# Folding grill cart with wheels

**Who and why**
- For people who cook outdoors on a tabletop grill or pizza oven and have no fixed place for it.
- The cart carries the grill at working height, with gas and tools to hand. It then folds for the car or the garage wall.

**Volume**
- 10,000 a year.

**Worktop and loads**
- Top at least 750 x 425 mm, between 720 and 880 mm high.
- 75 kg spread evenly, or a 35 kg grill on four feet 25 mm across.
- Below the top: a gas cylinder 310 mm across with a domed base, up to 13 kg filled.

**Within the cook's reach**
- Twelve spice jars 45 mm across, 2 kg in all.
- A kitchen-paper roll, 120 mm across on a 40 mm core, torn off with a pull of up to 25 N.
- Steel tools, and four hanging loads of 4 kg each.
- Opening bottles with 32 mm crown caps.

**Moving and parking**
- One person pushes or pulls it with up to 180 N.
- Empty, it crosses a 15 mm door sill.
- Fully loaded, it neither tips nor rolls away on a 5 degree slope.
- The legs stay locked in use, and do not drop on the user's hands when released.

**Packed**
- At most 950 x 600 x 160 mm. Accessories may travel separately.
- One person packs it with common hand tools at most.
- At most 22 kg complete, carried in one hand.
- Stands on edge by itself.

**Environment**
- Outdoors through the season, in rain and sun.

## Design

## What the loads come to

I rate the cart a little above the brief: 85 kg on the top, 15 kg on the shelf, 5 kg a hook and 200 N at the handle. With about 20 kg of cart, that is 140 kg in all. The hard case is a pull at the handle with the casters braked. The floor then holds the feet, 766 mm below the higher leg pivot.

## Two long frames in one shallow body

Loose legs would pack flat, but every trip would mean refitting them. Legs that fold end to end stay on, but with pivots 397 mm from the middle they could be only 397 mm long, for a top about 430 mm high. So the two frames overlap. The right pivots lie 34 mm below the top and the left ones 77 mm. The caster frame folds first, and the wheel frame lies under it.

This sets the body's depth. The top and its stiffeners take 14 mm, and the lower frame ends at 97 mm. The shelf, turned over and bolted to the folded crossbar, reaches 117 mm. The aprons are 140 mm deep.

Each frame is two 40 x 20 x 1.2 mm steel tubes with a welded 25 mm crossbar. If one leg took the whole pull, it would see 200 N x 728 mm / 1,390 mm³ = 105 MPa at the lock, where S235 yields at 235.

## Locks without slack at the floor

The lock sits 38 mm from the pivot, so play there grows twentyfold at the floor. A plain pin with 0.5 mm of play would let the feet move 10 mm. Instead, a hand knob draws a 90 degree cone into a seat in a 3 mm plate behind the apron. Its M10 thread engages a socket in the leg over 14 mm. Lugs stop the opening frame where the holes line up.

The socket is tapped right through. When the cart is folded, the same knob goes in from inside, and its 8 mm nose just enters a second hole in the plate. With the thread home it reaches only 44.5 - 6 - 38.4 = 0.1 mm into the plate, so the nose must be made longer before release, and the hold then tested.

Each pivot turns on a 10 mm steel sleeve. Disc springs press the leg's bush on a fibre washer, so that friction brakes a released frame.

## Large wheels that come off

A wheel that folds inside the body can be 126 mm across at most, from 2 x (140 - 77). On a 15 mm sill it needs a push of 0.85 of its load; a 165 mm wheel needs 0.70. I take 165 mm and let the wheels come off with two spanners. They then lie between the legs, behind the shelf's closed half.

They run inboard of the legs on 12 mm axles. At 320 N a wheel and 27.5 mm from the leg's bush, the axle bends at 52 MPa. The other end has two braked swivel casters, so the handle end steers.

## A thin top over a heavy grill

The body is one 1 mm steel blank with welded corners. At 1.5 mm it would weigh 3 kg more (0.775 m² x 0.5 mm) and push the cart over 22 kg. Two hat sections, 13 mm deep, stiffen the top instead. Each carries about a third of the 85 kg, which gives 16 N m and about 30 MPa.

## A shelf that ties the legs

The shelf's end flanges lie on both crossbars under four wing bolts, so the frames cannot spread or close separately. The cylinder's dome sits in a 268 mm opening. Beside it only 46 mm of floor and rim remain on each side. There 15 kg gives at most 59 MPa in the 20 mm rims.

## One handle to push, one to carry

The push handle is 30 x 1.2 mm tube. At 200 N, 185 mm above its feet, the tube sees about 32 MPa at the drain holes. Each foot has one M6 screw, so a 3 mm plate behind the apron spreads the load.

The carry handle is an 8 mm steel loop on the front apron, which is uppermost when the cart is carried. A spring folds it flat. Four rubber feet on the rear apron let the case stand.

## Things within reach

The spice box and roll holder hang by keyholes on headed studs, so they lift off for packing. The roll holder is S355: tearing paper puts up to 284 MPa in its 2.5 mm strip, too much for S235. Hooks of 3 mm stainless wire hang in slots in the right apron; 5 kg at an 8 mm offset gives about 150 MPa.

The tool bar has ferrite blocks between two steel rails, which become its poles. The rails stay 2.5 mm off the steel apron, which would short them. The opener is a zinc casting with a 1.5 mm tooth for the cap's rim.

## Making and buying at 10,000 a year

- **Sheet parts** are blanked and bent. They need holes clear of the bends and reliefs at the corners.
- **Tubes** are sawn, drilled in jigs and welded. Pivot bushes and lock sockets are bored after welding so that they line up. Closed tubes get vents, which also drain them, except in the caster legs, where the casters' stems close the lower end; these still need a drain hole just above the foot plate.
- **Pins, axles and studs** are cold headed; the threads of pins and axles are rolled.
- **Hubs, knobs and the bar housing** are injection moulded with even walls and draft. The tyres are pressed from EPDM.
- **Finish** is powder on the weldments and the spice box, and zinc on the pins, axles and carry handle. The bar housing is ASA, for the sun.
- **Bought:** casters, screws, nuts, rivets, disc springs, fibre washers, magnets and feet.

## Order of assembly

1. Weld stiffeners, plates, lugs and brace into the body, press in the clinch nuts, coat it, then set the studs and feet.
2. Rivet on the carry handle and tool bar.
3. Weld and coat the frames, set their rivet nuts, and bolt them in on their sleeves and springs. Screw in the casters.
4. Fit knobs, wheels, shelf, opener and push handle, then hang on the box, roll holder and hooks.

## Check against the brief

The changes called for above and below are not yet in the model; it still has the weaker disc springs at the pivots.

- **Worktop size and height:** met, 850 x 475 mm at 800 mm.
- **75 kg spread:** to be tested. The hats are lightly loaded; I estimate 55 MPa in the top sheet.
- **35 kg grill on four feet:** to be tested. I estimate the limit at about 40 kg. The full 85 kg on such feet would dent the top.
- **Cylinder:** met for load. The seat is to be tested: the shelf's end stands 157.5 mm from the opening's centre, which clears the cylinder's 155 mm radius by 2.5 mm. With the opening 8 mm nearer the end, a 310 mm cylinder with a flat dome could touch it. The gap from shelf rim to apron is 348 mm, so a taller cylinder has to be tipped in, if it goes at all; the buyer must tell me its height.
- **Jars:** met. Two rows take 90 of the 100 mm left in front of the studs' heads.
- **Paper roll:** met for strength. A full roll that sits off centre can brush the spice box, so the post must get a collar that centres the core, or the holder must move away from the box.
- **Hanging loads:** met, 5 kg each.
- **Tools and bottles:** to be tested.
- **180 N at the handle:** tube and legs are met; the push handle's single-screw feet and the lock are to be tested, the knobs also for working loose as the cart rolls. The lock may see 200 N x 766 / 38 = 4.0 kN. Under a hard push the pivots' 0.2 mm of play can show as 4 mm at the floor.
- **Sill:** met empty. The large wheels need about 70 N; the small casters must be lifted over by the handle, with about 80 N.
- **Slope:** tipping is met, at about 10 degrees (168 mm half track, load no higher than 950 mm). The brakes' hold is to be tested.
- **Legs do not drop:** missed with the large wheels on, when the wheel frame sinks slowly through its last part. Otherwise to be tested; the caster frame's margin is small. Before release the pivots need stronger disc springs, worked out to hold the wheel frame with its wheels on and the fibre washers wet; folding then takes more force, and the pivot screws must be checked for the higher load.
- **Packed size:** met, 856 x 511 x 140 mm, with wheels and push handle off. Wheels left on make it 166 mm thick. The push handle needs two screws undone from inside. With 13 and 16 mm spanners and a screwdriver, the need for common tools is met; whether one person manages alone is to be tried.
- **Mass:** estimated at 19.9 kg, to be weighed. The carry handle's strength and the balance in one hand are to be tested.
- **Stands on edge:** met on a level floor, but I estimate that it tips at 8 to 10 degrees.
- **Rain and sun:** to be tested.

design.py (build123d, millimetres) builds the pieces and their assembly, and ends with product, the parts list, where each made piece names the folder of its shop programs. Its other words: bodies: what moves as one, the first standing still; joins: how the copies of a body hold; joints: a tree, each at 0 in the pose drawn; after: joints that move first; holds_by: the pair that keeps a setting, or hand, or load; lifts_off: kept on by its weight, or free to be pulled out; loose: taken away before the rest moves; lifted: off the floor for this move; stops: copies that meet at the end of a range; rolls: how it runs on the floor; springs: their two ends; order: each copy with the way it comes from, and how far; show: about six seconds of the product at work; comes_out: pulls right out; along: threaded on before the wire is fixed; carries: the load of its use; yearly: how many are made in a year; spec: the ratings, loads, sizes and flows of such a product; turn: leaves its place by turning; tolerances: datums, sizes and fits that matter, by piece. Part 1 of 2:

FILE: design.py
"""Folding grill cart: a sheet steel body on two tube frames, with a cylinder shelf, two wheels and two casters."""
from math import asin, cos, degrees, radians, sin, tan

from build123d import *


ROOT_R = 0.6  # inside corners of mouldings and castings

# Body
LENGTH, WIDTH, HEIGHT, APRON = 850, 475, 800, 140
SHEET, RELIEF, SEAM = 1, 3, 0.3  # the corners have bend reliefs
LIP, HEM = 6, 8  # turned-in edges of the end and long aprons
STIFFENER_X, STIFFENER_LENGTH, STIFFENER_CROWN, STIFFENER_FOOT = 140, WIDTH - 9, 40, 14
PLATE, PLATE_BACK, PLATE_REACH, PLATE_CUT = 3, 18, 52, 44  # backing plates
BACKING_SHEET, BACKING_BACK, BACKING_REACH, BACKING_CUT = 3, 31, 63, 55  # behind the push handle
BRACE_DEPTH, BRACE_BELOW, BRACE_ABOVE, BRACE_HOLE, BRACE_WINDOW = 15, 29, 62, 3.5, 12  # behind the carry handle
M6_CLEAR, M8_CLEAR, RIVET_HOLE, BAR_RIVET_HOLE, CLINCH_HOLE = 6.6, 9, 3.3, 4.3, 8.75
M6_PILOT, M10_PILOT = 8, 12.5  # holes for DIN 929 weld nuts
SHORT_SCREW = 16  # for the push handle and the opener
FOOT_D, FOOT_HEIGHT, FOOT_X, FOOT_IN = 20, 8, 350, 14  # the folded cart stands on four feet on its rear apron

# Leg frames
LEG_W, LEG_D, TUBE_WALL, TUBE_R = 40, 20, 1.2, 2
LEG_X, LEG_Y = LENGTH / 2 - 28, 208
LEFT_PIVOT, RIGHT_PIVOT, LOCK_DROP = HEIGHT - 77, HEIGHT - 34, 38
LEG_HEAD, LEG_TOE = 14, 16  # tube above the pivot, tube below the axle
HEAD_MITRE = 15  # lets a caster leg swing past the handle backing
STIFFENER_DEPTH = HEIGHT - SHEET - RIGHT_PIVOT - LEG_W / 2
CROSSBAR, CROSSBAR_TOP = 25, 310
CROSSBAR_X, CROSSBAR_LENGTH = LEG_X + (LEG_W - CROSSBAR) / 2, 2 * LEG_Y - LEG_D
PLATE_Y = WIDTH / 2 - SHEET - PLATE
BUSH_D, BUSH_HOLE, BUSH_LENGTH, BUSH_BORE = 16, 16.25, 36, 10.1  # pivot bushes and lock sockets reach out to the plates
SOCKET_LENGTH, SOCKET_GAP, CAP_VENT = 38, 0.4, 4
FRICTION_D, FRICTION_WASHER = 20, 2
DISC_BORE, DISC_SHEET, DISC_FREE, DISC_FITTED = 10.2, 1.25, 1.75, 1.4  # two disc springs in series press each bush with 2.3 kN
SLEEVE_D, SLEEVE_WALL, PIVOT_SCREW = 10, 1.5, 55
SLEEVE_LENGTH = PLATE + FRICTION_WASHER + BUSH_LENGTH + 2 * DISC_FITTED
LUG_SHEET, LUG_LENGTH, LUG_HEIGHT, LUG_SEAT_R, LUG_COATS = 4, 13, 20, 8.5, 0.15
FOOT_PLATE, RIVET_NUT_HEAD, RIVET_NUT_LENGTH = 2.5, 10, 14.5
RIVET_NUT_HOLE = 9.2  # 9.06 once coated, for an M6 rivet nut of 9

# Lock knob
KNOB_D, KNOB_LENGTH, KNOB_CAP, KNOB_SKIRT, KNOB_WALL, KNOB_BOSS, KNOB_GAP = 40, 31, 3, 31, 1.8, 15.5, 1
KNOB_LOBES, LOBE_WIDTH, LOBE_LENGTH = 6, 4, 14
LOCK_HOLE, LOCK_SEAT, COLLAR_HOLE = 10.5, 14, 16  # a 90 degree seat in the plate, behind a clear hole in the apron
PIN_D, PIN_SHANK, PIN_COLLAR, PIN_NOSE, PIN_RUNOUT, PIN_THREAD, PIN_OUT = 10, 9, 15, 8, 1.5, 14, 44.5
COLLAR_HEIGHT = KNOB_GAP + SHEET - (PIN_COLLAR - LOCK_SEAT) / 2
PIN_NECK = COLLAR_HEIGHT + (PIN_COLLAR - PIN_SHANK) / 2

# Wheels
WHEEL_R, TYRE_WIDTH, SHOULDER_R, RIM_R, RIM_WALL, RIM_DRAFT, RIDGE = 82.5, 40, 79, 54, 3, 0.3, 2
TYRE_STRETCH = 2.4  # its bore is so much under the rim's diameter
TYRE_RIBS, SLOT_WIDTH, SLOT_FROM, SLOT_TO, SLOT_DEPTH, NOTCH_WIDTH, NOTCH_R, NOTCH_DEPTH = 40, 3.5, 58, 76, 12, 4, 77.5, 16
WEB, RING_R, RING_HEIGHT, PETALS, PETAL_AT, PETAL_R, RIB, RIB_HEIGHT = 3, 19, 10, 6, 35, 11, 1.8, 7
HUB_D, HUB_BORE, HUB_IN, HUB_OUT = 19, 12.3, 7, 24.5
HUB_LAND = 2.8  # the bore is straight so far to each side of the web
WHEEL_SPACER, END_PLAY = 2.5, 1
AXLE_D, AXLE_HEX, AXLE_CORNERS, AXLE_HEAD, AXLE_THREAD, AXLE_TIP = 12, 16, 17.8, 6.4, 8, 11
AXLE_BUSH, AXLE_BORE, AXLE_HOLE, AXLE_SEAT, AXLE_NECK, AXLE_RUNOUT = 25, 12.1, 8.5, 7, 7.2, 3.5
SEAT_SLOPE = tan(radians(90 - 118 / 2))  # the axle's shoulder seats in the cone that the drill leaves
AXLE_CONE = [(d / 2, AXLE_SEAT - (AXLE_BORE - d) / 2 * SEAT_SLOPE) for d in (AXLE_NECK, AXLE_D)]
AXLE_SHANK = AXLE_BUSH + HUB_IN + HUB_OUT + 2 * WHEEL_SPACER + END_PLAY
WHEEL_Y = LEG_Y - AXLE_BUSH / 2 - WHEEL_SPACER - END_PLAY / 2 - HUB_OUT

# Casters: bought units
CASTER_HEIGHT, CASTER_R, CASTER_TRAIL, CASTER_HEAD, CASTER_TURN = 87, 28.5, 25, 44, 25
FORK_TOP, FORK_WIDTH, FORK_SKIRT, PEDAL_PIVOT = 66, 30, 38, (49, 57)
PEDAL_TRAVEL = 24  # presses the shoe 0.4 into the tread

# Shelf
SHELF_WIDTH, SHELF_RIM, SHELF_FLANGE, SHELF_SHEET, END_SHEET = 360, 20, 25.5, 1.5, 2
END_LAND, END_GAP = 4, 2.5  # land for the weld; room for the scatter of the frames
SHELF_HALF, SHELF_TOP = CROSSBAR_X - CROSSBAR / 2 - END_GAP, CROSSBAR_TOP + END_SHEET
OPENING_D, OPENING_X = 268, -230  # a cylinder of 310 clears the shelf's end
STOW_X, STOW_Y = 23, 147  # turned over, the shelf closes the folded cart: a wing bolt goes through this hole into the wheel frame's crossbar
WING_Y, WING_LENGTH = 130, 20

# Push handle
HANDLE_D, HANDLE_R, HANDLE_STRAIGHT, HANDLE_Y, HANDLE_Z = 30, 70, 45, 170, HEIGHT - 35
HANDLE_VENT, HANDLE_VENT_X = 5, 8

# Carry handle
CARRY_Z, CARRY_LENGTH, CARRY_HEIGHT, CARRY_SHEET = HEIGHT - 66, 133, 45, 1.2
BEARING_R, CHANNEL_R, CHANNEL_FOOT_R, CHANNEL_HALF = 4.2, 5.6, 2, 53
BEARING_X, BEARING_LENGTH, BEARING_RAMP = 33.5, 11, 5
BASE_WINDOW = (48, 12)  # room for the spring
CARRY_RIVETS = [(k * pitch, y) for pitch, y in ((27, 17), (23, -17)) for k in range(-2, 3)]
LOOP_WIRE, LOOP_HALF, LOOP_DROP, LOOP_R, LOOP_END = 8, 61, 55, 12, 7.5
GRIP_D, GRIP_BORE, GRIP_LENGTH = 14, 7.4, 96
LOOP_AXIS = CARRY_SHEET + BEARING_R
LOOP_REST = degrees(asin((GRIP_D / 2 - LOOP_AXIS) / LOOP_DROP))
COIL_X, COIL_WIRE, COIL_R, COIL_TURNS, COIL_PITCH, COIL_LEG = 21.5, 1.1, 4.8, 9.18, 1.3, 8
TANG_R, TANG_ANGLE, TANG, COIL_LEG_HOLE = 1.5, 110, 5, 2
TANG_SLOT, TANG_SLOT_LENGTH, TANG_SLOT_DEPTH = 2.5, 4, 6.5
COIL_LENGTH = COIL_TURNS * COIL_PITCH
TANG_X = COIL_X - COIL_LENGTH

# Tool bar
BAR_X, BAR_Z, BAR_LENGTH, BAR_HEIGHT, BAR_DEPTH, BAR_WALL, BAR_RIVET_X = -248, HEIGHT - 33, 350, 30, 14, 2, 165
RAIL_LENGTH, RAIL_SHEET, RAIL_PROUD, RAIL_PLAY = 300, 3, 0.5, 0.4
RAIL_EAR, RAIL_LIFT, BAR_GROWTH = 5, 2.5, 1.2  # the housing may grow and shrink so much in sun and frost
MAGNET, MAGNETS, MAGNET_PITCH = (40, 10, 10), 6, 50  # every north face lies on the upper rail, every south face on the lower
RAIL_Y = (MAGNET[1] + RAIL_SHEET) / 2

# Bottle opener, for a 32 mm crown cap; each hood outline: half width and height of the upper corners, upper crown, the same below
OPENER_X, OPENER_Z, OPENER_SCREW, OPENER_BASE, HOOD_DEPTH, HOOD_WALL, HOOD_R = 327, HEIGHT - 68, 35, 3, 28, 2, 3.5
HOOD_FOOT, HOOD_FRONT = (34, 16, 17.5, 23, -20, -15), (27, -3, 5, 25, -9, -2)  # the cheeks run back to the base so that the die opens
ROOM_FOOT, ROOM_FRONT = (31, 13.5, 15, 21.5, -17.5, -12.7), (25.2, -3.4, 3.6, 23.6, -7.6, -0.8)
MOUTH, MOUTH_R, MOUTH_FLOOR, OPENER_TAB, SHIELD_R = 38, 47, 10, 16, 17
TOOTH, TOOTH_LAND = 1.5, 1.1  # the lip turns inward, under the cap's rim

# Spice box, roll holder, hooks
BOX_LENGTH, BOX_DEPTH, BOX_HEIGHT, BOX_SHEET, BOX_Y, BOX_TOP = 350, 105, 124, 0.8, 48, HEIGHT + 4
BOX_RETURN, BOX_LEDGE, BOX_TAB, BOX_LIP, BOX_RIVET_IN = 8, 15, 20, 10, 9
BOX_WINDOW, BOX_END_WINDOW, BOX_WINDOW_HEIGHT, BOX_WINDOW_PITCH, BOX_ROW_PITCH = 46, 32, 22, 75, 48
BOX_STUD_Y, BOX_STUD_Z, BOX_HEM = 120, HEIGHT - 30, 6
STUD_D, STUD_HEAD_D, STUD_HEAD, STUD_PLAY = 8, 12, 2.5, 0.5
STUD_TAIL, STUD_HOLE, STUD_SET_D, STUD_SET = 4.8, 5.1, 7.5, 2
KEY_SLOT, KEY_EYE, KEY_DROP = 9, 14, 12
HOLDER_Y, HOLDER_Z, HOLDER_REACH, HOLDER_HEIGHT, HOLDER_SHEET = -185, HEIGHT - 119, 129, 216, 2.5
HOLDER_POST, HOLDER_ARM, HOLDER_STEP, HOLDER_EYE = 20, 30, 24, 6  # the post takes a roll of 120 on a 40 mm core
HOLDER_TAB, HOLDER_STUDS = 90, (35, 75)
HOOKS, HOOK_PITCH, HOOK_SLOT, HOOK_Z = 4, 108, (4, 11), HEIGHT - APRON + 13
HOOK_WIRE, HOOK_EYE_R, HOOK_BOWL_R, HOOK_SHANK, HOOK_LEAN, HOOK_EYE, HOOK_BOWL = 3, 5.5, 8, 11, 28, 215, 250

LOW = (Align.CENTER, Align.CENTER, Align.MIN)
HIGH = (Align.CENTER, Align.CENTER, Align.MAX)
SIDES = (-1, 1)
HOOK_YS = [(k - (HOOKS - 1) / 2) * HOOK_PITCH for k in range(HOOKS)]
STUDS = [(BOX_Y + s * BOX_STUD_Y, BOX_STUD_Z) for s in SIDES] + [(HOLDER_Y, HOLDER_Z + z) for z in HOLDER_STUDS]


def strip(t, *corners, radii=None):
    """The section of a bent strip, from the corners of its middle line; inside radii are one thickness unless given."""
    points = [Vector(corner) for corner in corners]
    with BuildSketch(mode=Mode.PRIVATE) as section:
        with BuildLine():
            at = points[0]
            for corner, after, radius in zip(points[1:], points[2:], radii or [t] * len(points)):
                come, go = (corner - at).normalized(), (after - corner).normalized()
                setback = (radius + t / 2) * tan(radians(come.get_angle(go)) / 2)
                flat = Line(at, corner - come * setback)
                at = corner + go * setback
                TangentArc(flat @ 1, at, tangent=come)
            Line(at, points[-1])
        trace(line_width=t)
    return section.sketch


def inside_corners(part):
    """The sharp concave edges, which a mould wants rounded."""
    first, corners = {}, []
    for face in part.faces():
        for edge in face.edges():
            normal = face.normal_at(edge @ 0.5)
            if normal.cross(first.setdefault(edge, normal)).dot(edge % 0.5) < -0.3:
                corners.append(edge)
    return corners


def keyhole():
    """Hangs on a stud at the origin."""
    with BuildSketch(mode=Mode.PRIVATE) as hole:
        with Locations((0, (STUD_D - KEY_SLOT - KEY_DROP) / 2)):
            SlotCenterToCenter(KEY_DROP, KEY_SLOT, rotation=90)
        with Locations((0, -KEY_DROP)):
            Circle(KEY_EYE / 2)
    return hole.sketch


def hexagon(across, z, height):
    with BuildPart(mode=Mode.PRIVATE) as prism:
        with BuildSketch(Plane.XY.offset(z)):
            RegularPolygon(across / 2, 6, major_radius=False)
        extrude(amount=height)
    return prism.part


def ring(outside, bore, height):
    with BuildPart() as part:
        Cylinder(outside / 2, height, align=LOW)
        Hole(bore / 2)
    return part.part


# ---- Body

def make_body():
    """Origin in the middle of the worktop's face. The four corner seams are welded and dressed, but drawn open"""
    x, y, top, low = (LENGTH - SHEET) / 2, (WIDTH - SHEET) / 2, -SHEET / 2, SHEET / 2 - APRON
    with BuildPart() as body:
        with BuildSketch(Plane.YZ):  # top and long aprons, hemmed
            add(strip(SHEET, (0, top), (y, top), (y, low + SHEET)))
            with BuildLine():
                fold = CenterArc((y - SHEET, low + SHEET), SHEET, 0, -180)
                Line(fold @ 1, (y - 2 * SHEET, HEM - APRON))
            trace(line_width=SHEET)
            mirror(about=Plane.YZ)
        extrude(amount=LENGTH / 2 - RELIEF, both=True)
        with BuildSketch(Plane.XZ):  # end aprons
            add(strip(SHEET, (LIP - LENGTH / 2, low), (-x, low), (-x, top), (x, top), (x, low), (LENGTH / 2 - LIP, low)))
        extrude(amount=WIDTH / 2 - RELIEF - SEAM, both=True)
        with Locations(*[(0, s * y, -APRON / 2) for s in SIDES]):  # the aprons close the corners between the reliefs
            Box(LENGTH, SHEET, APRON - 2 * RELIEF)
        with Locations(*[(s * x, 0, -RELIEF) for s in SIDES]):
            Box(SHEET, WIDTH - 2 * (SHEET + SEAM), APRON - RELIEF - HEM - SHEET, align=HIGH)
        pivots = [(-LEG_X, LEFT_PIVOT), (LEG_X, RIGHT_PIVOT)]
        with BuildSketch(Plane.XZ.shift_origin((0, 0, -HEIGHT)).offset(y)):  # front
            with Locations(*pivots):
                Circle(M6_CLEAR / 2)
                with Locations((0, -LOCK_DROP)):
                    Circle(COLLAR_HOLE / 2)
            with Locations(*[(OPENER_X, OPENER_Z + s * OPENER_SCREW) for s in SIDES]):
                Circle(CLINCH_HOLE / 2)
            with Locations(*[(BAR_X + s * BAR_RIVET_X, BAR_Z) for s in SIDES]):
                Circle(BAR_RIVET_HOLE / 2)
            with Locations((0, CARRY_Z)):
                with Locations(*CARRY_RIVETS):
                    Circle(RIVET_HOLE / 2)
                with Locations((COIL_X, (COIL_LEG_HOLE - COIL_WIRE) / 2 - COIL_R)):
                    Circle(COIL_LEG_HOLE / 2)
        with BuildSketch(Plane.XZ.shift_origin((0, 0, -HEIGHT)).offset(-y)):  # rear
            with Locations(*pivots):
                Circle(M6_CLEAR / 2)
        with BuildSketch(Plane.YZ.shift_origin((0, 0, -HEIGHT)).offset(x)):  # right
            with Locations(*[(s * HANDLE_Y, HANDLE_Z) for s in SIDES]):
                Circle(M6_CLEAR / 2)
            with Locations(*[(at, HOOK_Z + HOOK_SLOT[1] / 2) for at in HOOK_YS]):
                RectangleRounded(*HOOK_SLOT, 1)
        with BuildSketch(Plane.YZ.shift_origin((0, 0, -HEIGHT)).offset(-x)):  # left
            with Locations(*STUDS):
                Circle(STUD_HOLE / 2)
        extrude(amount=SHEET, both=True, mode=Mode.SUBTRACT)
    return body.part


def make_stiffener():
    """A hat section under the top."""
    x, top, low = (STIFFENER_CROWN - SHEET) / 2, -SHEET / 2, SHEET / 2 - STIFFENER_DEPTH
    with BuildPart() as hat:
        with BuildSketch(Plane.XZ):
            add(strip(SHEET, (-x - STIFFENER_FOOT, top), (-x, top), (-x, low), (x, low), (x, top), (x + STIFFENER_FOOT, top)))
        extrude(amount=STIFFENER_LENGTH / 2, both=True)
    return hat.part


def make_pivot_plate():
    """Carries the pivot sleeve, and the lock holes for the open and the folded frame. Its seats face the apron."""
    with BuildPart() as plate:
        with BuildSketch() as outline:
            with Locations((-PLATE_BACK, -PLATE_BACK)):
                Rectangle(PLATE_BACK + PLATE_REACH, PLATE_BACK + PLATE_REACH, align=Align.MIN)
            chamfer(outline.vertices().sort_by_distance((0, 0))[-1], PLATE_CUT)
            fillet(outline.vertices(), 5)
            Circle(BUSH_BORE / 2, mode=Mode.SUBTRACT)
        extrude(amount=-PLATE)
        with Locations((LOCK_DROP, 0), (0, LOCK_DROP)):
            CounterSinkHole(LOCK_HOLE / 2, LOCK_SEAT / 2, counter_sink_angle=90)
    return plate.part


def make_stop_lug():
    """Welded on a pivot plate, against a jig pin in the lock hole."""
    with BuildPart() as lug:
        with BuildSketch():
            with Locations((PLATE_BACK - LUG_LENGTH / 2, 0)):
                RectangleRounded(LUG_LENGTH, LUG_HEIGHT, 2)
            with Locations((BUSH_D / 2 + LUG_COATS - LUG_SEAT_R, 0)):
                Circle(LUG_SEAT_R, mode=Mode.SUBTRACT)
        extrude(amount=LUG_SHEET / 2, both=True)
    return lug.part


def make_handle_backing():
    """Leads the push handle's load to the top and the corner, and fits either side."""
    with BuildPart() as plate:
        with BuildSketch() as outline:
            with Locations((-BACKING_BACK, -BACKING_BACK)):
                Rectangle(BACKING_BACK + BACKING_REACH, BACKING_BACK + BACKING_REACH, align=Align.MIN)
            chamfer(outline.vertices().sort_by_distance((0, 0))[-1], BACKING_CUT)
            fillet(outline.vertices(), 5)
            Circle(M6_CLEAR / 2, mode=Mode.SUBTRACT)
        extrude(amount=BACKING_SHEET / 2, both=True)
    return plate.part


def make_carry_brace():
    """Lies inside the apron behind the carry handle."""
    t, half = CARRY_SHEET, STIFFENER_X - STIFFENER_CROWN / 2
    x, y, z = half - t / 2, t / 2 - BRACE_BELOW, t / 2
    with BuildPart() as brace:
        with BuildSketch(Plane.XZ.offset(-BRACE_ABOVE)):
            add(strip(t, (-x, BRACE_DEPTH), (-x, z), (x, z), (x, BRACE_DEPTH)))
        extrude(amount=BRACE_ABOVE + BRACE_BELOW - RELIEF)
        with BuildSketch(Plane.YZ):
            add(strip(t, (y, BRACE_DEPTH), (y, z), (RELIEF - BRACE_BELOW, z)))
        extrude(amount=half - RELIEF, both=True)
        with Locations(*CARRY_RIVETS, (-COIL_X, -COIL_R)):
            Hole(BRACE_HOLE / 2)
        with Locations((-BAR_X - BAR_RIVET_X, BAR_Z - CARRY_Z)):  # clears a rivet of the tool bar
            Hole(BRACE_WINDOW / 2)
    return brace.part


def make_stud(sheet):
    """A shoulder rivet for a keyhole in that sheet, set from inside."""
    with BuildPart() as stud:
        with Locations((0, 0, -SHEET)):
            Cylinder(STUD_SET_D / 2, STUD_SET, align=HIGH)
        Cylinder(STUD_TAIL / 2, SHEET, align=HIGH)
        Cylinder(STUD_D / 2, sheet + STUD_PLAY, align=LOW)
        with Locations((0, 0, sheet + STUD_PLAY)):
            Cylinder(STUD_HEAD_D / 2, STUD_HEAD, align=LOW)
        chamfer(stud.edges().sort_by(Axis.Z)[-1], 0.5)
    return stud.part


# ---- Leg frames

WHEEL_LEG, CASTER_LEG = LEFT_PIVOT - WHEEL_R + LEG_TOE, RIGHT_PIVOT - CASTER_HEIGHT - FOOT_PLATE  # below the pivot


def leg(length, mitre=0):
    """Origin on the pivot."""
    with BuildPart() as tube:
        with BuildSketch(Plane.XY.offset(-length)):
            RectangleRounded(LEG_W, LEG_D, TUBE_R)
            offset(amount=-TUBE_WALL, mode=Mode.SUBTRACT)
        extrude(amount=length + LEG_W)
        split(bisect_by=Plane(Pos(0, 0, LEG_HEAD) * Rot(0, mitre, 0)), keep=Keep.BOTTOM)
        with Locations(Plane.XZ, Plane.XZ * Pos(0, -LOCK_DROP)):
            Hole(BUSH_HOLE / 2)
    return tube.part


def make_caster_leg():
    return leg(CASTER_LEG, HEAD_MITRE)


def make_wheel_leg():
    with BuildPart() as tube:
        add(leg(WHEEL_LEG))
        with Locations(Plane.XZ * Pos(0, LEG_TOE - WHEEL_LEG)):
            Hole(BUSH_HOLE / 2)
    return tube.part


def make_crossbar():
    """The rivet nuts lie flush in the top wall; the holes under them drain the tube."""
    with BuildPart() as bar:
        with BuildSketch(Plane.XZ):
            RectangleRounded(CROSSBAR, CROSSBAR, TUBE_R)
            offset(amount=-TUBE_WALL, mode=Mode.SUBTRACT)
        extrude(amount=CROSSBAR_LENGTH / 2, both=True)
        with Locations(*[(0, s * WING_Y, CROSSBAR / 2) for s in SIDES]):
            CounterSinkHole(RIVET_NUT_HOLE / 2, RIVET_NUT_HEAD / 2, counter_sink_angle=90)
        with Locations(Pos(-CROSSBAR / 2, -STOW_Y) * Rot(0, -90, 0)):  # for the stowed shelf
            CounterSinkHole(RIVET_NUT_HOLE / 2, RIVET_NUT_HEAD / 2, CROSSBAR / 2, counter_sink_angle=90)
    return bar.part


def make_lock_socket():
    """Tapped M10 right through, so that it takes the lock pin from either end."""
    return ring(BUSH_D, PIN_D, SOCKET_LENGTH)


def make_axle_bush():
    """Welded through a wheel leg."""
    with BuildPart() as bush:
        with BuildSketch(Plane.XZ):
            hole, bore = AXLE_HOLE / 2, AXLE_BORE / 2
            Polygon((hole, 0), (BUSH_D / 2, 0), (BUSH_D / 2, AXLE_BUSH), (bore, AXLE_BUSH), (bore, AXLE_SEAT), (hole, AXLE_SEAT - (bore - hole) * SEAT_SLOPE), align=None)
        revolve(axis=Axis.Z)
    return bush.part


def make_foot_plate():
    """Closes a caster leg, and carries the nut for the M10 stem."""
    with BuildPart() as plate:
        with BuildSketch():
            RectangleRounded(LEG_W, LEG_D, TUBE_R)
            Circle(M10_PILOT / 2, mode=Mode.SUBTRACT)
        extrude(amount=FOOT_PLATE)
    return plate.part

def make_leg_cap():
    """Closes a leg's head or toe, where a bush leaves no room for a plug."""
    with BuildPart() as cap:
        with BuildSketch():
            RectangleRounded(LEG_W, LEG_D, TUBE_R)
            Circle(CAP_VENT / 2, mode=Mode.SUBTRACT)
        extrude(amount=SHEET)
    return cap.part


def make_pivot_bush():
    """Welded through a leg."""
    return ring(BUSH_D, BUSH_BORE, BUSH_LENGTH)

def make_pivot_sleeve():
    """Stands in the pivot plate and takes the shear."""
    return ring(SLEEVE_D, SLEEVE_D - 2 * SLEEVE_WALL, SLEEVE_LENGTH)


def make_lock_pin():
    """M10."""
    top, shank, thread, nose, start = KNOB_LENGTH - KNOB_CAP, PIN_SHANK / 2, PIN_D / 2, PIN_NOSE / 2, -PIN_NECK - PIN_RUNOUT
    with BuildPart() as pin:
        with BuildSketch(Plane.XZ):
            Polygon((0, -PIN_OUT), (nose, -PIN_OUT), (nose, start - PIN_THREAD), (thread, start - PIN_THREAD), (thread, start), (shank, start), (shank, -PIN_NECK),
                    (PIN_COLLAR / 2, -COLLAR_HEIGHT), (PIN_COLLAR / 2, 0), (shank, 0), (shank, top), (0, top), align=None)
        revolve(axis=Axis.Z)
        chamfer(pin.edges().sort_by(Axis.Z)[0], 0.5)
    return pin.part


def make_knob():
    """A cap on a ribbed skirt, cored from the foot round the pin's boss."""
    cap = KNOB_LENGTH - KNOB_CAP
    with BuildPart() as knob:
        with BuildSketch(Plane.XY.offset(cap)):
            Circle(KNOB_D / 2)
        extrude(amount=KNOB_CAP, taper=1)
        fillet(knob.edges().sort_by(Axis.Z)[-1], 1.2)
        with BuildSketch():
            Circle(KNOB_SKIRT / 2)
        extrude(amount=cap, taper=-1)
        with BuildSketch(Plane.XY.offset(cap)):
            with PolarLocations(KNOB_D / 2 - LOBE_WIDTH - 0.2, KNOB_LOBES):
                SlotOverall(2 * LOBE_WIDTH, LOBE_WIDTH)
        extrude(amount=-LOBE_LENGTH, taper=1)
        with BuildSketch():
            Circle(KNOB_SKIRT / 2 - KNOB_WALL)
        extrude(amount=cap, taper=0.6, mode=Mode.SUBTRACT)
        with BuildSketch():
            Circle(KNOB_BOSS / 2)
        extrude(amount=cap, taper=-0.6)
        fillet([edge for edge in inside_corners(knob.part) if edge.is_closed and edge.center().Z > cap - 1], ROOT_R)
        add(make_lock_pin(), mode=Mode.SUBTRACT)
    return knob.part


# ---- Wheels

def petal(inset):
    with BuildSketch(mode=Mode.PRIVATE) as outline:
        with BuildLine():
            side = PolarLine((PETAL_AT, 0), PETAL_R - inset, -105, mode=Mode.PRIVATE) @ 1
            nose = ThreePointArc(side, (PETAL_AT + PETAL_R - inset, 0), (side.X, -side.Y))
            root = PolarLine(nose @ 1, PETAL_AT - RING_R, 195) @ 1
            Polyline(root, (root.X, -root.Y), side)
        make_face()
    return outline.sketch


def make_hub():
    """Origin in the middle of the web; the long end of the bearing, +z, points to the leg."""
    half, web = TYRE_WIDTH / 2, WEB / 2
    with BuildPart() as hub:
        face, crest = Plane.XY.offset(web), Plane.XY.offset(RIB_HEIGHT)
        with BuildSketch(face):  # ring rib between the petals
            Circle(PETAL_AT - RIB)
        extrude(amount=RIB_HEIGHT - web - 1, taper=1)
        with BuildSketch(crest):
            Circle(PETAL_AT - 2 * RIB)
        extrude(amount=web - RIB_HEIGHT, taper=1, mode=Mode.SUBTRACT)
        with BuildSketch(face):  # petal ribs
            with PolarLocations(0, PETALS):
                add(petal(0))
        extrude(amount=RIB_HEIGHT - web, taper=1)
        with BuildSketch(crest):
            with PolarLocations(0, PETALS):
                add(petal(RIB))
        extrude(amount=web - RIB_HEIGHT, taper=1, mode=Mode.SUBTRACT)
        Cylinder(RING_R - 1, TYRE_WIDTH, mode=Mode.SUBTRACT)
        with BuildSketch(Plane.XZ) as section:  # web, hub ring, and rim with the ridge that keeps the tyre on
            Polygon((HUB_D / 2 - 1, 0), (RIM_R + RIDGE, 0), (RIM_R + RIDGE, web), (RIM_R, web), (RIM_R - RIM_DRAFT, half), (RIM_R - RIM_WALL + RIM_DRAFT, half), (RIM_R - RIM_WALL, web),
                    (RING_R, web), (RING_R - 0.2, RING_HEIGHT), (RING_R - 2.3, RING_HEIGHT), (RING_R - 2.5, web), (HUB_D / 2 - 1, web), align=None)
            fillet(section.vertices().group_by(Axis.Y)[1].sort_by(Axis.X)[1:4], ROOT_R)
        revolve(axis=Axis.Z)
        mirror(about=Plane.XY)
        with BuildSketch(face):  # gussets from the bearing to the ring, on the leg's side
            with PolarLocations((HUB_D / 2 + RING_R - 2) / 2, PETALS):
                Rectangle(RING_R - HUB_D / 2, RIB)
        extrude(amount=RING_HEIGHT - web - 1, taper=1)
        with BuildSketch(Plane.XZ):  # plain bearing
            bore, outside = HUB_BORE / 2, HUB_D / 2
            Polygon((bore, HUB_LAND), (bore, -HUB_LAND), (bore + 0.04, -HUB_IN), (outside - 0.1, -HUB_IN), (outside, 0), (outside - RIM_DRAFT, HUB_OUT), (bore + 0.2, HUB_OUT), align=None)
        revolve(axis=Axis.Z)
    return hub.part


def make_tyre():
    half, web, seat = TYRE_WIDTH / 2, WEB / 2, RIM_R - TYRE_STRETCH / 2
    with BuildPart() as tyre:
        with BuildSketch(Plane.XZ):
            with BuildLine():
                ThreePointArc((SHOULDER_R, -half), (WHEEL_R, 0), (SHOULDER_R, half))
                Polyline((SHOULDER_R, half), (seat - RIM_DRAFT, half), (seat, web), (seat + RIDGE, web),
                         (seat + RIDGE, -web), (seat, -web), (seat - RIM_DRAFT, -half), (SHOULDER_R, -half))
            make_face()
        revolve(axis=Axis.Z)
        for s in SIDES:  # the two sides are staggered by half a rib
            wall, start = Plane.XY.offset(s * half), 90 / TYRE_RIBS * s
            with BuildSketch(wall):
                with PolarLocations((SLOT_FROM + SLOT_TO) / 2, TYRE_RIBS, start):
                    Rectangle(SLOT_TO - SLOT_FROM, SLOT_WIDTH)
            extrude(amount=-s * SLOT_DEPTH, taper=1, mode=Mode.SUBTRACT)
            with BuildSketch(wall):
                with PolarLocations(WHEEL_R, TYRE_RIBS, -start):
                    Rectangle(2 * (WHEEL_R - NOTCH_R), NOTCH_WIDTH)
            extrude(amount=-s * NOTCH_DEPTH, taper=1, mode=Mode.SUBTRACT)
    return tyre.part


def make_axle():
    """Origin on the bush's face for the nut; M8 toward -z."""
    thread = AXLE_THREAD / 2
    with BuildPart() as axle:
        with BuildSketch(Plane.XZ):
            Polygon((0, -AXLE_TIP), (thread, -AXLE_TIP), (thread, AXLE_RUNOUT), (AXLE_NECK / 2, AXLE_RUNOUT), *AXLE_CONE, (AXLE_D / 2, AXLE_SHANK), (0, AXLE_SHANK), align=None)
        revolve(axis=Axis.Z)
        chamfer(axle.edges().sort_by(Axis.Z)[0], 0.6)
        add(hexagon(AXLE_HEX, AXLE_SHANK, AXLE_HEAD))
        Cylinder(AXLE_CORNERS / 2, 3 * AXLE_SHANK, mode=Mode.INTERSECT)
    return axle.part


# ---- Shelf and push handle

def make_shelf():
    """Floor and long rims; origin at the height of the rims."""
    t = SHELF_SHEET
    y, low = (SHELF_WIDTH - t) / 2, t / 2 - SHELF_RIM
    with BuildPart() as shelf:
        with BuildSketch(Plane.YZ):
            add(strip(t, (-y, 0), (-y, low), (y, low), (y, 0)))
        extrude(amount=SHELF_HALF - END_SHEET, both=True)
        with Locations((OPENING_X, 0)):
            Hole(OPENING_D / 2)
        with Locations((STOW_X, STOW_Y)):
            Hole(M8_CLEAR / 2)
    return shelf.part


def make_shelf_end():
    """An angle: the flange lies on the crossbar, and the web closes the shelf, with a land for the weld under the floor."""
    t = END_SHEET
    with BuildPart() as end:
        with BuildSketch(Plane.XZ):
            add(strip(t, (-t / 2, -SHELF_RIM - END_LAND), (-t / 2, -t / 2), (SHELF_FLANGE, -t / 2)))
        extrude(amount=SHELF_WIDTH / 2, both=True)
        fillet(end.edges().filter_by(Axis.Z).group_by(Axis.X)[-1], 3)
        with Locations(*[(CROSSBAR_X - SHELF_HALF, s * WING_Y) for s in SIDES]):
            Hole(M8_CLEAR / 2)
    return end.part


def make_push_handle():
    """Origin on the apron, midway between the feet."""
    out, up = HANDLE_STRAIGHT + HANDLE_R, HANDLE_STRAIGHT + 2 * HANDLE_R
    with BuildPart() as handle:
        with BuildLine():
            FilletPolyline((0, -HANDLE_Y, 0), (out, -HANDLE_Y, 0), (out, -HANDLE_Y, up), (out, HANDLE_Y, up), (out, HANDLE_Y, 0), (0, HANDLE_Y, 0), radius=HANDLE_R)
        with BuildSketch(Plane.YZ):
            with Locations((-HANDLE_Y, 0)):
                Circle(HANDLE_D / 2)
                Circle(HANDLE_D / 2 - TUBE_WALL, mode=Mode.SUBTRACT)
        sweep()
        with Locations(*[(HANDLE_VENT_X, s * HANDLE_Y) for s in SIDES]):  # vent and drain
            Hole(HANDLE_VENT / 2)
    return handle.part


def make_handle_disc():
    """Closes the tube's end, where its weld is dressed flush, and carries an M6 weld nut."""
    return ring(HANDLE_D - 2 * TUBE_WALL - 0.4, M6_PILOT, PLATE)


# ---- Fittings of the front apron: x along it, y up, z out of it

def make_carry_base():
    with BuildPart() as base:
        with BuildSketch():
            RectangleRounded(CARRY_LENGTH, CARRY_HEIGHT, 5)
            with Locations(*CARRY_RIVETS):
                Circle(RIVET_HOLE / 2, mode=Mode.SUBTRACT)
            RectangleRounded(*BASE_WINDOW, 2, mode=Mode.SUBTRACT)
        extrude(amount=CARRY_SHEET)
    return base.part


def carry_form(length, height):
    """The pressed sheet: a channel along x that narrows to two bearings for the loop."""
    t, near, far = CARRY_SHEET, BEARING_X - BEARING_LENGTH / 2, BEARING_X + BEARING_LENGTH / 2
    half = [(near - BEARING_RAMP, CHANNEL_R), (near, BEARING_R), (far, BEARING_R), (far + BEARING_RAMP, CHANNEL_R), (length / 2, CHANNEL_R)]
    with BuildPart() as form:
        for x, r in [(-x, r) for x, r in reversed(half)] + half:
            with BuildSketch(Plane.YZ.offset(x)):
                with BuildLine():
                    wall, foot = r + t / 2, CHANNEL_FOOT_R + t / 2
                    CenterArc((0, BEARING_R), wall, 0, 180)
                    for s in SIDES:
                        side = Line((s * wall, BEARING_R), (s * wall, t / 2 + foot))
                        root = TangentArc(side @ 1, (s * (wall + foot), t / 2), tangent=(0, -1))
                        Line(root @ 1, (s * height / 2, t / 2))
                trace(line_width=t)
        loft(ruled=True)
    return form.part


def make_carry_plate():
    """The ends are cut back for the loop's arms, which stop on what is left of the channel."""
    with BuildPart() as plate:
        add(carry_form(CARRY_LENGTH + 2, CARRY_HEIGHT + 2))
        with BuildSketch():
            RectangleRounded(CARRY_LENGTH, CARRY_HEIGHT, 5)
            with Locations(*[(s * (CHANNEL_HALF + 15), LOOP_WIRE / 2 + 0.1 - CARRY_HEIGHT / 2) for s in SIDES]):
                RectangleRounded(30, CARRY_HEIGHT, 2, mode=Mode.SUBTRACT)
            with Locations(*CARRY_RIVETS):
                Circle(RIVET_HOLE / 2, mode=Mode.SUBTRACT)
        extrude(amount=3 * CHANNEL_R, both=True, mode=Mode.INTERSECT)
    return plate.part


def make_carry_loop():
    """Turns about x, and hangs toward -y. The spring slides on with its tang last, into an open slot in one end."""
    with BuildPart() as loop:
        with BuildLine():
            FilletPolyline((LOOP_END, 0), (LOOP_HALF, 0), (LOOP_HALF, -LOOP_DROP), (-LOOP_HALF, -LOOP_DROP), (-LOOP_HALF, 0), (-LOOP_END, 0), radius=LOOP_R)
        with BuildSketch(Plane.YZ.offset(LOOP_END)):
            Circle(LOOP_WIRE / 2)
        sweep()
        with BuildSketch(Plane.XY.offset(LOOP_WIRE / 2)):
            with Locations((LOOP_END, 0)):
                SlotOverall(2 * TANG_SLOT_LENGTH, TANG_SLOT)
        extrude(amount=-TANG_SLOT_DEPTH, mode=Mode.SUBTRACT)
    return loop.part


def make_grip():
    return ring(GRIP_D, GRIP_BORE, GRIP_LENGTH)


def make_carry_spring():
    """A torsion spring along z: a straight leg for the apron, and a tang turned in for the loop."""
    with BuildPart() as spring:
        with BuildLine():
            coil = Helix(COIL_PITCH, COIL_LENGTH, COIL_R)
            Line(coil @ 0 - (coil % 0) * COIL_LEG, coil @ 0)
            turn = Vector(TANG_R * (cos(radians(TANG_ANGLE)) - 1), 0).rotate(Axis.Z, 360 * COIL_TURNS) + (coil % 1) * TANG_R * sin(radians(TANG_ANGLE))
            bend = TangentArc(coil @ 1, coil @ 1 + turn, tangent=coil % 1)
            Line(bend @ 1, bend @ 1 + (bend % 1) * TANG)
        with BuildSketch(Plane(coil @ 0 - (coil % 0) * COIL_LEG, z_dir=coil % 0)):
            Circle(COIL_WIRE / 2)
        sweep()
    return spring.part


def make_bar_housing():
    """Open at the back, with two slots for the rails."""
    with BuildPart() as housing:
        with BuildSketch():
            RectangleRounded(BAR_LENGTH, BAR_HEIGHT, 5)
        extrude(amount=BAR_DEPTH, taper=1)
        fillet(housing.edges().group_by(Axis.Z)[-1], 1.5)
        with BuildSketch():
            RectangleRounded(BAR_LENGTH - 2 * BAR_WALL, BAR_HEIGHT - 2 * BAR_WALL, 3)
        extrude(amount=BAR_DEPTH - BAR_WALL, taper=1, mode=Mode.SUBTRACT)
        rivets = GridLocations(2 * BAR_RIVET_X, 0, 2, 1).locations
        with BuildSketch():
            with Locations(*rivets):
                SlotCenterToCenter(BAR_GROWTH, BAR_RIVET_HOLE + 1.2 * BAR_WALL)
        extrude(amount=BAR_DEPTH - BAR_WALL, taper=-1)
        fillet(inside_corners(housing.part), ROOT_R)
        with BuildSketch(Plane.XY.offset(BAR_DEPTH)):
            with Locations(*rivets):
                SlotCenterToCenter(BAR_GROWTH, BAR_RIVET_HOLE)
            with GridLocations(0, 2 * RAIL_Y, 1, 2):
                Rectangle(RAIL_LENGTH + RAIL_PLAY + BAR_GROWTH, RAIL_SHEET + RAIL_PLAY)
        extrude(amount=-BAR_DEPTH, taper=-0.6, mode=Mode.SUBTRACT)
    return housing.part


def make_bar_rail():
    """A pole piece, bonded to the magnets; its ears lie behind the housing's face. It stays clear of the steel apron, which would short it."""
    with BuildPart() as rail:
        with BuildSketch():
            with Locations((0, RAIL_LIFT)):
                RectangleRounded(RAIL_LENGTH, BAR_DEPTH + RAIL_PROUD - RAIL_LIFT, 1, align=(Align.CENTER, Align.MIN))
                RectangleRounded(RAIL_LENGTH + 2 * RAIL_EAR, BAR_DEPTH - BAR_WALL - RAIL_LIFT, 1.5, align=(Align.CENTER, Align.MIN))
        extrude(amount=RAIL_SHEET / 2, both=True)
    return rail.part


def hood(foot, front, depth, corner):
    """A loft between two outlines with arched upper and lower edges."""
    with BuildPart(mode=Mode.PRIVATE) as part:
        for (upper_x, upper_y, upper_crown, lower_x, lower_y, lower_crown), z in ((foot, 0), (front, depth)):
            with BuildSketch(Plane.XY.offset(z)) as outline:
                with BuildLine():
                    upper = ThreePointArc((upper_x, upper_y), (0, upper_crown), (-upper_x, upper_y))
                    Line(upper @ 1, (-lower_x, lower_y))
                    lower = ThreePointArc((-lower_x, lower_y), (0, lower_crown), (lower_x, lower_y))
                    Line(lower @ 1, upper @ 0)
                make_face()
                fillet(outline.vertices().sort_by(Axis.Y)[2:], corner)
        loft(ruled=True)
    return part.part


def opener_room():
    """The inside of the hood, less the tooth along its lip."""
    with BuildPart(mode=Mode.PRIVATE) as room:
        add(hood(ROOM_FOOT, ROOM_FRONT, HOOD_DEPTH - HOOD_WALL, HOOD_R - HOOD_WALL))
        with Locations((0, -MOUTH_R, HOOD_DEPTH - HOOD_WALL)):
            Cone(MOUTH_R + TOOTH_LAND, MOUTH_R + TOOTH_LAND + TOOTH, TOOTH, align=HIGH, mode=Mode.SUBTRACT)
    return room.part


def make_opener():
    """The cap goes into the mouth: its rim catches behind the tooth, and its top bears on the mouth's floor."""
    with BuildPart() as opener:
        with BuildSketch():
            with Locations((0, OPENER_SCREW - 10)):
                SlotCenterToCenter(20, OPENER_TAB, rotation=90)
            with BuildLine():
                chin = CenterArc((0, 5 - OPENER_SCREW), SHIELD_R, 195, 150)
                Polyline(chin @ 1, (21.5, -15), (0, -10), (-21.5, -15), chin @ 0)
            make_face()
        extrude(amount=OPENER_BASE, taper=3)
        add(hood(HOOD_FOOT, HOOD_FRONT, HOOD_DEPTH, HOOD_R))
        add(opener_room(), mode=Mode.SUBTRACT)
        with BuildSketch(Plane.XY.offset(MOUTH_FLOOR)):
            with BuildLine():
                half = degrees(asin(MOUTH / 2 / MOUTH_R))
                lip = CenterArc((0, -MOUTH_R), MOUTH_R, 90 - half, 2 * half)
                Polyline(lip @ 1, (-MOUTH / 2, -25), (MOUTH / 2, -25), lip @ 0)
            make_face()
        extrude(amount=HOOD_DEPTH, taper=-2, mode=Mode.SUBTRACT)
        fillet(inside_corners(opener.part), ROOT_R)
        with BuildSketch():
            with GridLocations(0, 2 * OPENER_SCREW, 1, 2):
                Circle(M6_CLEAR / 2)
        extrude(amount=OPENER_BASE, taper=-3, mode=Mode.SUBTRACT)
    return opener.part


# ---- Spice box, roll holder and hooks

def box_wall():
    """Origin in the middle of the outer face; y up, z into the box. Returns at the ends, a ledge below, two rivet tabs above."""
    t = BOX_SHEET
    x, y, z = (BOX_LENGTH - t) / 2, (BOX_HEIGHT - t) / 2, t / 2
    with BuildPart() as wall:
        with BuildSketch(Plane.XZ):
            add(strip(t, (-x, BOX_RETURN), (-x, z), (x, z), (x, BOX_RETURN)))
        extrude(amount=BOX_HEIGHT / 2 - RELIEF, both=True)
        with BuildSketch(Plane.YZ):
            add(strip(t, (-y, BOX_LEDGE), (-y, z), (RELIEF - BOX_HEIGHT / 2, z)))
        extrude(amount=BOX_LENGTH / 2 - RELIEF, both=True)
        with BuildSketch(*[Plane.YZ.offset(s * (BOX_LENGTH - RELIEF - BOX_TAB) / 2) for s in SIDES]):
            add(strip(t, (y, BOX_LEDGE), (y, z), (BOX_HEIGHT / 2 - RELIEF, z)))
        extrude(amount=(BOX_TAB - RELIEF) / 2, both=True)
        fillet(wall.edges().filter_by(Axis.Y).group_by(Axis.Z)[-1], 3)
        with Locations(*[Plane.XZ * Pos(s * (BOX_LENGTH / 2 - BOX_RIVET_IN), BOX_RIVET_IN) for s in SIDES]):
            Hole(RIVET_HOLE / 2)
    return wall.part


def make_box_front():
    t = BOX_SHEET
    with BuildPart() as wall:
        add(box_wall())
        with BuildSketch(Plane.YZ):
            add(strip(t, ((BOX_HEIGHT - t) / 2, -BOX_LIP), ((BOX_HEIGHT - t) / 2, t / 2), (BOX_HEIGHT / 2 - RELIEF, t / 2)))
        extrude(amount=BOX_LENGTH / 2 - BOX_TAB - RELIEF, both=True)
        fillet(wall.edges().filter_by(Axis.Y).group_by(Axis.Z)[0], 6)
        with BuildSketch():
            with GridLocations(BOX_WINDOW_PITCH, BOX_ROW_PITCH, 4, 2):
                RectangleRounded(BOX_WINDOW, BOX_WINDOW_HEIGHT, 4)
        extrude(amount=t, mode=Mode.SUBTRACT)
    return wall.part


def make_box_back():
    """Its upper edge stands above the worktop, and is hemmed."""
    t = BOX_SHEET
    with BuildPart() as wall:
        add(box_wall())
        with BuildSketch(Plane.YZ):
            with BuildLine():
                fold = CenterArc((BOX_HEIGHT / 2 - 1.5 * t, 1.5 * t), t, -90, 180)
                Line((0, t / 2), fold @ 0)
                Line(fold @ 1, (BOX_HEIGHT / 2 - BOX_HEM, 2.5 * t))
            trace(line_width=t)
        extrude(amount=BOX_LENGTH / 2 - BOX_TAB - RELIEF, both=True)
        with BuildSketch():
            with Locations(*[(s * BOX_STUD_Y, BOX_STUD_Z - BOX_TOP + BOX_HEIGHT / 2) for s in SIDES]):
                add(keyhole())
        extrude(amount=BOX_SHEET, mode=Mode.SUBTRACT)
    return wall.part


def make_box_tray():
    """Floor and both ends in one; origin in the middle of the box."""
    t = BOX_SHEET
    y, z, flange = BOX_LENGTH / 2 - 1.5 * t, BOX_HEIGHT / 2 - 1.5 * t, BOX_LENGTH / 2 - BOX_LEDGE
    with BuildPart() as tray:
        with BuildSketch(Plane.YZ):
            add(strip(t, (-flange, z), (-y, z), (-y, -z), (y, -z), (y, z), (flange, z)))
        extrude(amount=BOX_DEPTH / 2 - 2 * t, both=True)
        with GridLocations(BOX_DEPTH - 2 * BOX_RIVET_IN, BOX_LENGTH - 2 * BOX_RIVET_IN, 2, 2):
            Hole(RIVET_HOLE / 2)
        with BuildSketch(Plane.XZ):
            with GridLocations(0, BOX_ROW_PITCH, 1, 2):
                RectangleRounded(BOX_END_WINDOW, BOX_WINDOW_HEIGHT, 4)
        extrude(amount=BOX_LENGTH, both=True, mode=Mode.SUBTRACT)
    return tray.part

def make_roll_holder():
    """Origin on the apron, under the arm."""
    t, post, arm = HOLDER_SHEET, HOLDER_POST / 2, HOLDER_ARM / 2
    with BuildPart() as holder:
        with BuildSketch(Plane.XZ):
            add(strip(t, (-t / 2, HOLDER_TAB), (-t / 2, t / 2), (t / 2 - HOLDER_REACH, t / 2), (t / 2 - HOLDER_REACH, HOLDER_HEIGHT)))
        extrude(amount=arm, both=True)
        with BuildSketch():
            step = HOLDER_STEP - HOLDER_REACH
            Polygon((0, -arm), (0, arm), (step + 8, arm), (step, post), (-HOLDER_REACH, post), (-HOLDER_REACH, -post), (step, -post), (step + 8, -arm), align=None)
        extrude(amount=HOLDER_HEIGHT, mode=Mode.INTERSECT)
        fillet(holder.edges().filter_by(Axis.X).group_by(Axis.Z)[-1], post - 0.5)
        fillet(holder.edges().filter_by(Axis.X).filter_by_position(Axis.Z, HOLDER_TAB - 1, HOLDER_TAB + 1), 5)
        with BuildSketch(Plane.YZ):
            with Locations((0, HOLDER_HEIGHT - 12)):
                Circle(HOLDER_EYE / 2)
        extrude(amount=-HOLDER_REACH, mode=Mode.SUBTRACT)
        with BuildSketch(Plane.YZ):
            with Locations(*[(0, z) for z in HOLDER_STUDS]):
                add(keyhole())
        extrude(amount=-t, mode=Mode.SUBTRACT)
    return holder.part


def make_hook():
    """An S-hook in the xy plane; origin in the middle of its eye."""
    with BuildPart() as hook:
        with BuildLine():
            eye = CenterArc((0, 0), HOOK_EYE_R, HOOK_EYE - HOOK_LEAN, -HOOK_EYE)
            shank = Line(eye @ 1, eye @ 1 + (eye % 1) * HOOK_SHANK)
            JernArc(shank @ 1, shank % 1, HOOK_BOWL_R, HOOK_BOWL)
        with BuildSketch(Plane(eye @ 0, z_dir=eye % 0)):
            Circle(HOOK_WIRE / 2)
        sweep()
    return hook.part


# ---- Bought parts

def make_screw(length):
    """ISO 7045 M6."""
    with BuildPart() as screw:
        with BuildSketch(Plane.XZ):
            with BuildLine():
                Polyline((0, 4.6), (0, -length), (2.4, -length), (3, 0.6 - length), (3, 0), (6, 0), (6, 2))
                RadiusArc((6, 2), (3.6, 4.6), -3.5)
                Line((3.6, 4.6), (0, 4.6))
            make_face()
        revolve(axis=Axis.Z)
        with BuildSketch(Plane.XZ, Plane.YZ):
            Polygon((-3.4, 4.6), (-1, 1.4), (1, 1.4), (3.4, 4.6), align=None)
        extrude(amount=0.6, both=True, mode=Mode.SUBTRACT)
    return screw.part


def make_lock_nut(thread, across, height, collar):
    """ISO 7040; the collar holds the nylon insert."""
    with BuildPart() as nut:
        add(hexagon(across, 0, height))
        Cylinder(0.47 * across, height + collar, align=LOW)
        fillet(nut.edges().sort_by(Axis.Z)[-1], collar / 3)
        Hole(thread / 2)
    return nut.part


def make_weld_nut(thread, across, height, hole, pilot):
    """DIN 929; its pilot centres it in the plate's hole."""
    with BuildPart() as nut:
        add(hexagon(across, 0, height))
        Cylinder(hole / 2 - 0.05, pilot, align=HIGH)
        Hole(thread / 2)
    return nut.part


def make_rivet(d, grip):
    with BuildPart() as rivet:
        with BuildSketch(Plane.XZ):
            with BuildLine():
                head, high = 0.875 * d, 0.6 * d
                TangentArc((0, high), (head, 0), tangent=(1, 0))
                Polyline((head, 0), (d / 2, 0), (d / 2, -grip), (head, -grip))
                TangentArc((0, -grip - high), (head, -grip), tangent=(1, 0))
                Line((0, high), (0, -grip - high))
            make_face()
        revolve(axis=Axis.Z)
    return rivet.part


def make_clinch_nut():
    with BuildPart() as nut:
        Cylinder(5.5, 4, align=LOW)
        Cylinder(8.7 / 2, 0.9, align=HIGH)
        Hole(3)
    return nut.part


def make_rivet_nut():
    """M6, with a small countersunk head; drawn as set, filling its hole, but without the bulge under the wall"""
    with BuildPart() as nut:
        Cone(RIVET_NUT_HOLE / 2, RIVET_NUT_HEAD / 2, (RIVET_NUT_HEAD - RIVET_NUT_HOLE) / 2, align=HIGH)
        Cylinder(RIVET_NUT_HOLE / 2, RIVET_NUT_LENGTH, align=HIGH)
        Hole(3)
    return nut.part


def make_wing_bolt():
    """DIN 316 M6 x 20."""
    with BuildPart() as bolt:
        with BuildSketch(Plane.YZ) as wings:
            Polygon((3, 1), (15, 10), (13, 17), (7, 15), (2, 6), align=None)
            fillet(wings.vertices().sort_by(Axis.Y)[2:], 2.5)
            mirror(about=Plane.YZ)
        extrude(amount=1.2, both=True)
        Cone(6.5, 5, 7, align=LOW)
        Cylinder(3, WING_LENGTH, align=HIGH)
    return bolt.part


def make_disc_spring():
    """As fitted; its rim stands on z = 0."""
    with BuildPart() as disc:
        with BuildSketch(Plane.XZ):
            Polygon((DISC_BORE / 2, DISC_FITTED - DISC_SHEET), (FRICTION_D / 2, 0), (FRICTION_D / 2, DISC_SHEET), (DISC_BORE / 2, DISC_FITTED), align=None)
        revolve(axis=Axis.Z)
    return disc.part


def make_case_foot():
    with BuildPart() as foot:
        Cone(0.42 * FOOT_D, FOOT_D / 2, FOOT_HEIGHT, align=HIGH)
    return foot.part


def make_magnet():
    with BuildPart() as block:
        Box(*MAGNET, align=HIGH)
    return block.part


def make_caster_stem():
    """The caster's pieces have their origin on the floor under the stem, and trail toward +x."""
    with BuildPart() as stem:
        with Locations((0, 0, FORK_TOP + 10)):
            Cone(CASTER_HEAD / 2 - 4, 11, 3, align=LOW)
            Cylinder(5, CASTER_HEIGHT - FORK_TOP + 5, align=LOW)
            Cylinder(6, 10, align=HIGH)
        with Locations((0, 0, FORK_TOP)):
            Cylinder(10, 2, align=HIGH)
        add(hexagon(17, FORK_TOP + 13, CASTER_HEIGHT - FORK_TOP - 13))
    return stem.part


def make_caster_fork():
    half, skirt = FORK_WIDTH / 2, FORK_SKIRT / 2
    with BuildPart() as fork:
        with BuildSketch():  # the skirt wraps round the head, and steps in to the cheeks
            with BuildLine():
                nose = CenterArc((-2, 0), skirt, 90, 180)
                Polyline(nose @ 1, (11, -skirt), (17, -half), (70, -half), (70, half), (17, half), (11, skirt), nose @ 0)
            make_face()
            offset(amount=-2, mode=Mode.SUBTRACT)
        extrude(amount=FORK_TOP)
        with BuildSketch(Plane.XZ) as cheek:
            Polygon((-22, FORK_TOP), (-22, 61), (16, 19), (34, 19), (34, 44), (55, 49), (56, FORK_TOP), align=None)
            fillet(cheek.vertices().sort_by(Axis.Y)[:5], 6)
        extrude(amount=FORK_SKIRT, both=True, mode=Mode.INTERSECT)
        with BuildSketch(Plane.XZ) as head:  # two race cups, with a seam between them
            rim = CASTER_HEAD / 2
            with Locations((0, FORK_TOP)):
                Polygon((0, 0), (rim, 0), (rim, 2.5), (rim - 0.8, 3), (rim, 3.5), (rim, 10), (0, 10), align=None)
            fillet(head.vertices().group_by(Axis.Y)[-1].sort_by(Axis.X)[-1], 4)
        revolve(axis=Axis.Z)
        with Locations((26, 0, FORK_TOP)):
            Box(20, FORK_WIDTH, 2, align=HIGH)
        Hole(6.1)
        for at, shank, head in (((CASTER_TRAIL, CASTER_R), 6, 13), (PEDAL_PIVOT, 4, 8), ((36, 55), 0, 8)):
            with Locations(Plane.XZ * Pos(*at)):
                if shank:
                    Cylinder(shank / 2, FORK_WIDTH)
                with Locations((0, 0, half + 1), (0, 0, -half - 1)):
                    Cylinder(head / 2, 2)
    return fork.part


def make_caster_wheel():
    with BuildPart() as wheel:
        Cylinder(CASTER_R, 22)
        fillet(wheel.edges().filter_by(GeomType.CIRCLE), 4)
        with Locations((0, 0, 11), (0, 0, -11)):
            Cylinder(20, 2, mode=Mode.SUBTRACT)
            Cylinder(16, 8, mode=Mode.SUBTRACT)
        Cylinder(7, FORK_WIDTH - 4.6)
        Hole(3.1)
    return wheel.part


def make_caster_pedal():
    """Origin on its pivot; the shoe hangs behind the tread."""
    with BuildPart() as pedal:
        with BuildSketch(Plane.XZ):
            add(strip(2, (-9, 8), (-7, 11.5), (13, 11.5), (18, 16), (40, 16), radii=[1] * 3))
            add(strip(2, (8, 11), (8, 2), (4, -6), (11, -16), radii=[1] * 3))
            Polygon((-4, 11), (-4, -3), (5, -3), (8, 11), align=None)
        extrude(amount=FORK_WIDTH / 2 - 2.3, both=True)
        fillet(pedal.edges().filter_by(Axis.Z).group_by(Axis.X)[-1], 7)
        with Locations((23, 0, 17), (31, 0, 17)):
            Box(3, 18, 2)
        with Locations(Plane.XZ):
            Hole(2.1)
    return pedal.part


def front(x, z, out=0):
    """On the front apron: x along it, y up, z out of it."""
    return Pos(x, -WIDTH / 2 - out, z) * Rot(90, 0, 0)


def inward(x, side, y, z):
    """At y from the middle on the front (-1) or rear (1) side, with z pointing to the middle."""
    return Pos(x, side * y, z) * Rot(90 * side, 0, 0)


FLIP = Rot(180, 0, 0)
CORNERS = [(x, s, z) for x, z in ((-LEG_X, LEFT_PIVOT), (LEG_X, RIGHT_PIVOT)) for s in SIDES]
WINGS = [(e * CROSSBAR_X, s * WING_Y) for e in SIDES for s in SIDES]

if __name__ == "__main__":
    stiffener, pivot_plate, lug, backing, stud = make_stiffener(), make_pivot_plate(), make_stop_lug(), make_handle_backing(), make_stud(HOLDER_SHEET)
    wheel_leg, caster_leg, crossbar, socket, foot_plate, cap = make_wheel_leg(), make_caster_leg(), make_crossbar(), make_lock_socket(), make_foot_plate(), make_leg_cap()
    bush, sleeve, knob, lock_pin, hub, tyre, axle = make_pivot_bush(), make_pivot_sleeve(), make_knob(), make_lock_pin(), make_hub(), make_tyre(), make_axle()
    shelf_end, disc, rail, hook, magnet, case_foot = make_shelf_end(), make_handle_disc(), make_bar_rail(), make_hook(), make_magnet(), make_case_foot()
    box_stud, axle_bush, disc_spring = make_stud(BOX_SHEET), make_axle_bush(), make_disc_spring()
    stem, fork, caster_wheel, pedal = make_caster_stem(), make_caster_fork(), make_caster_wheel(), make_caster_pedal()
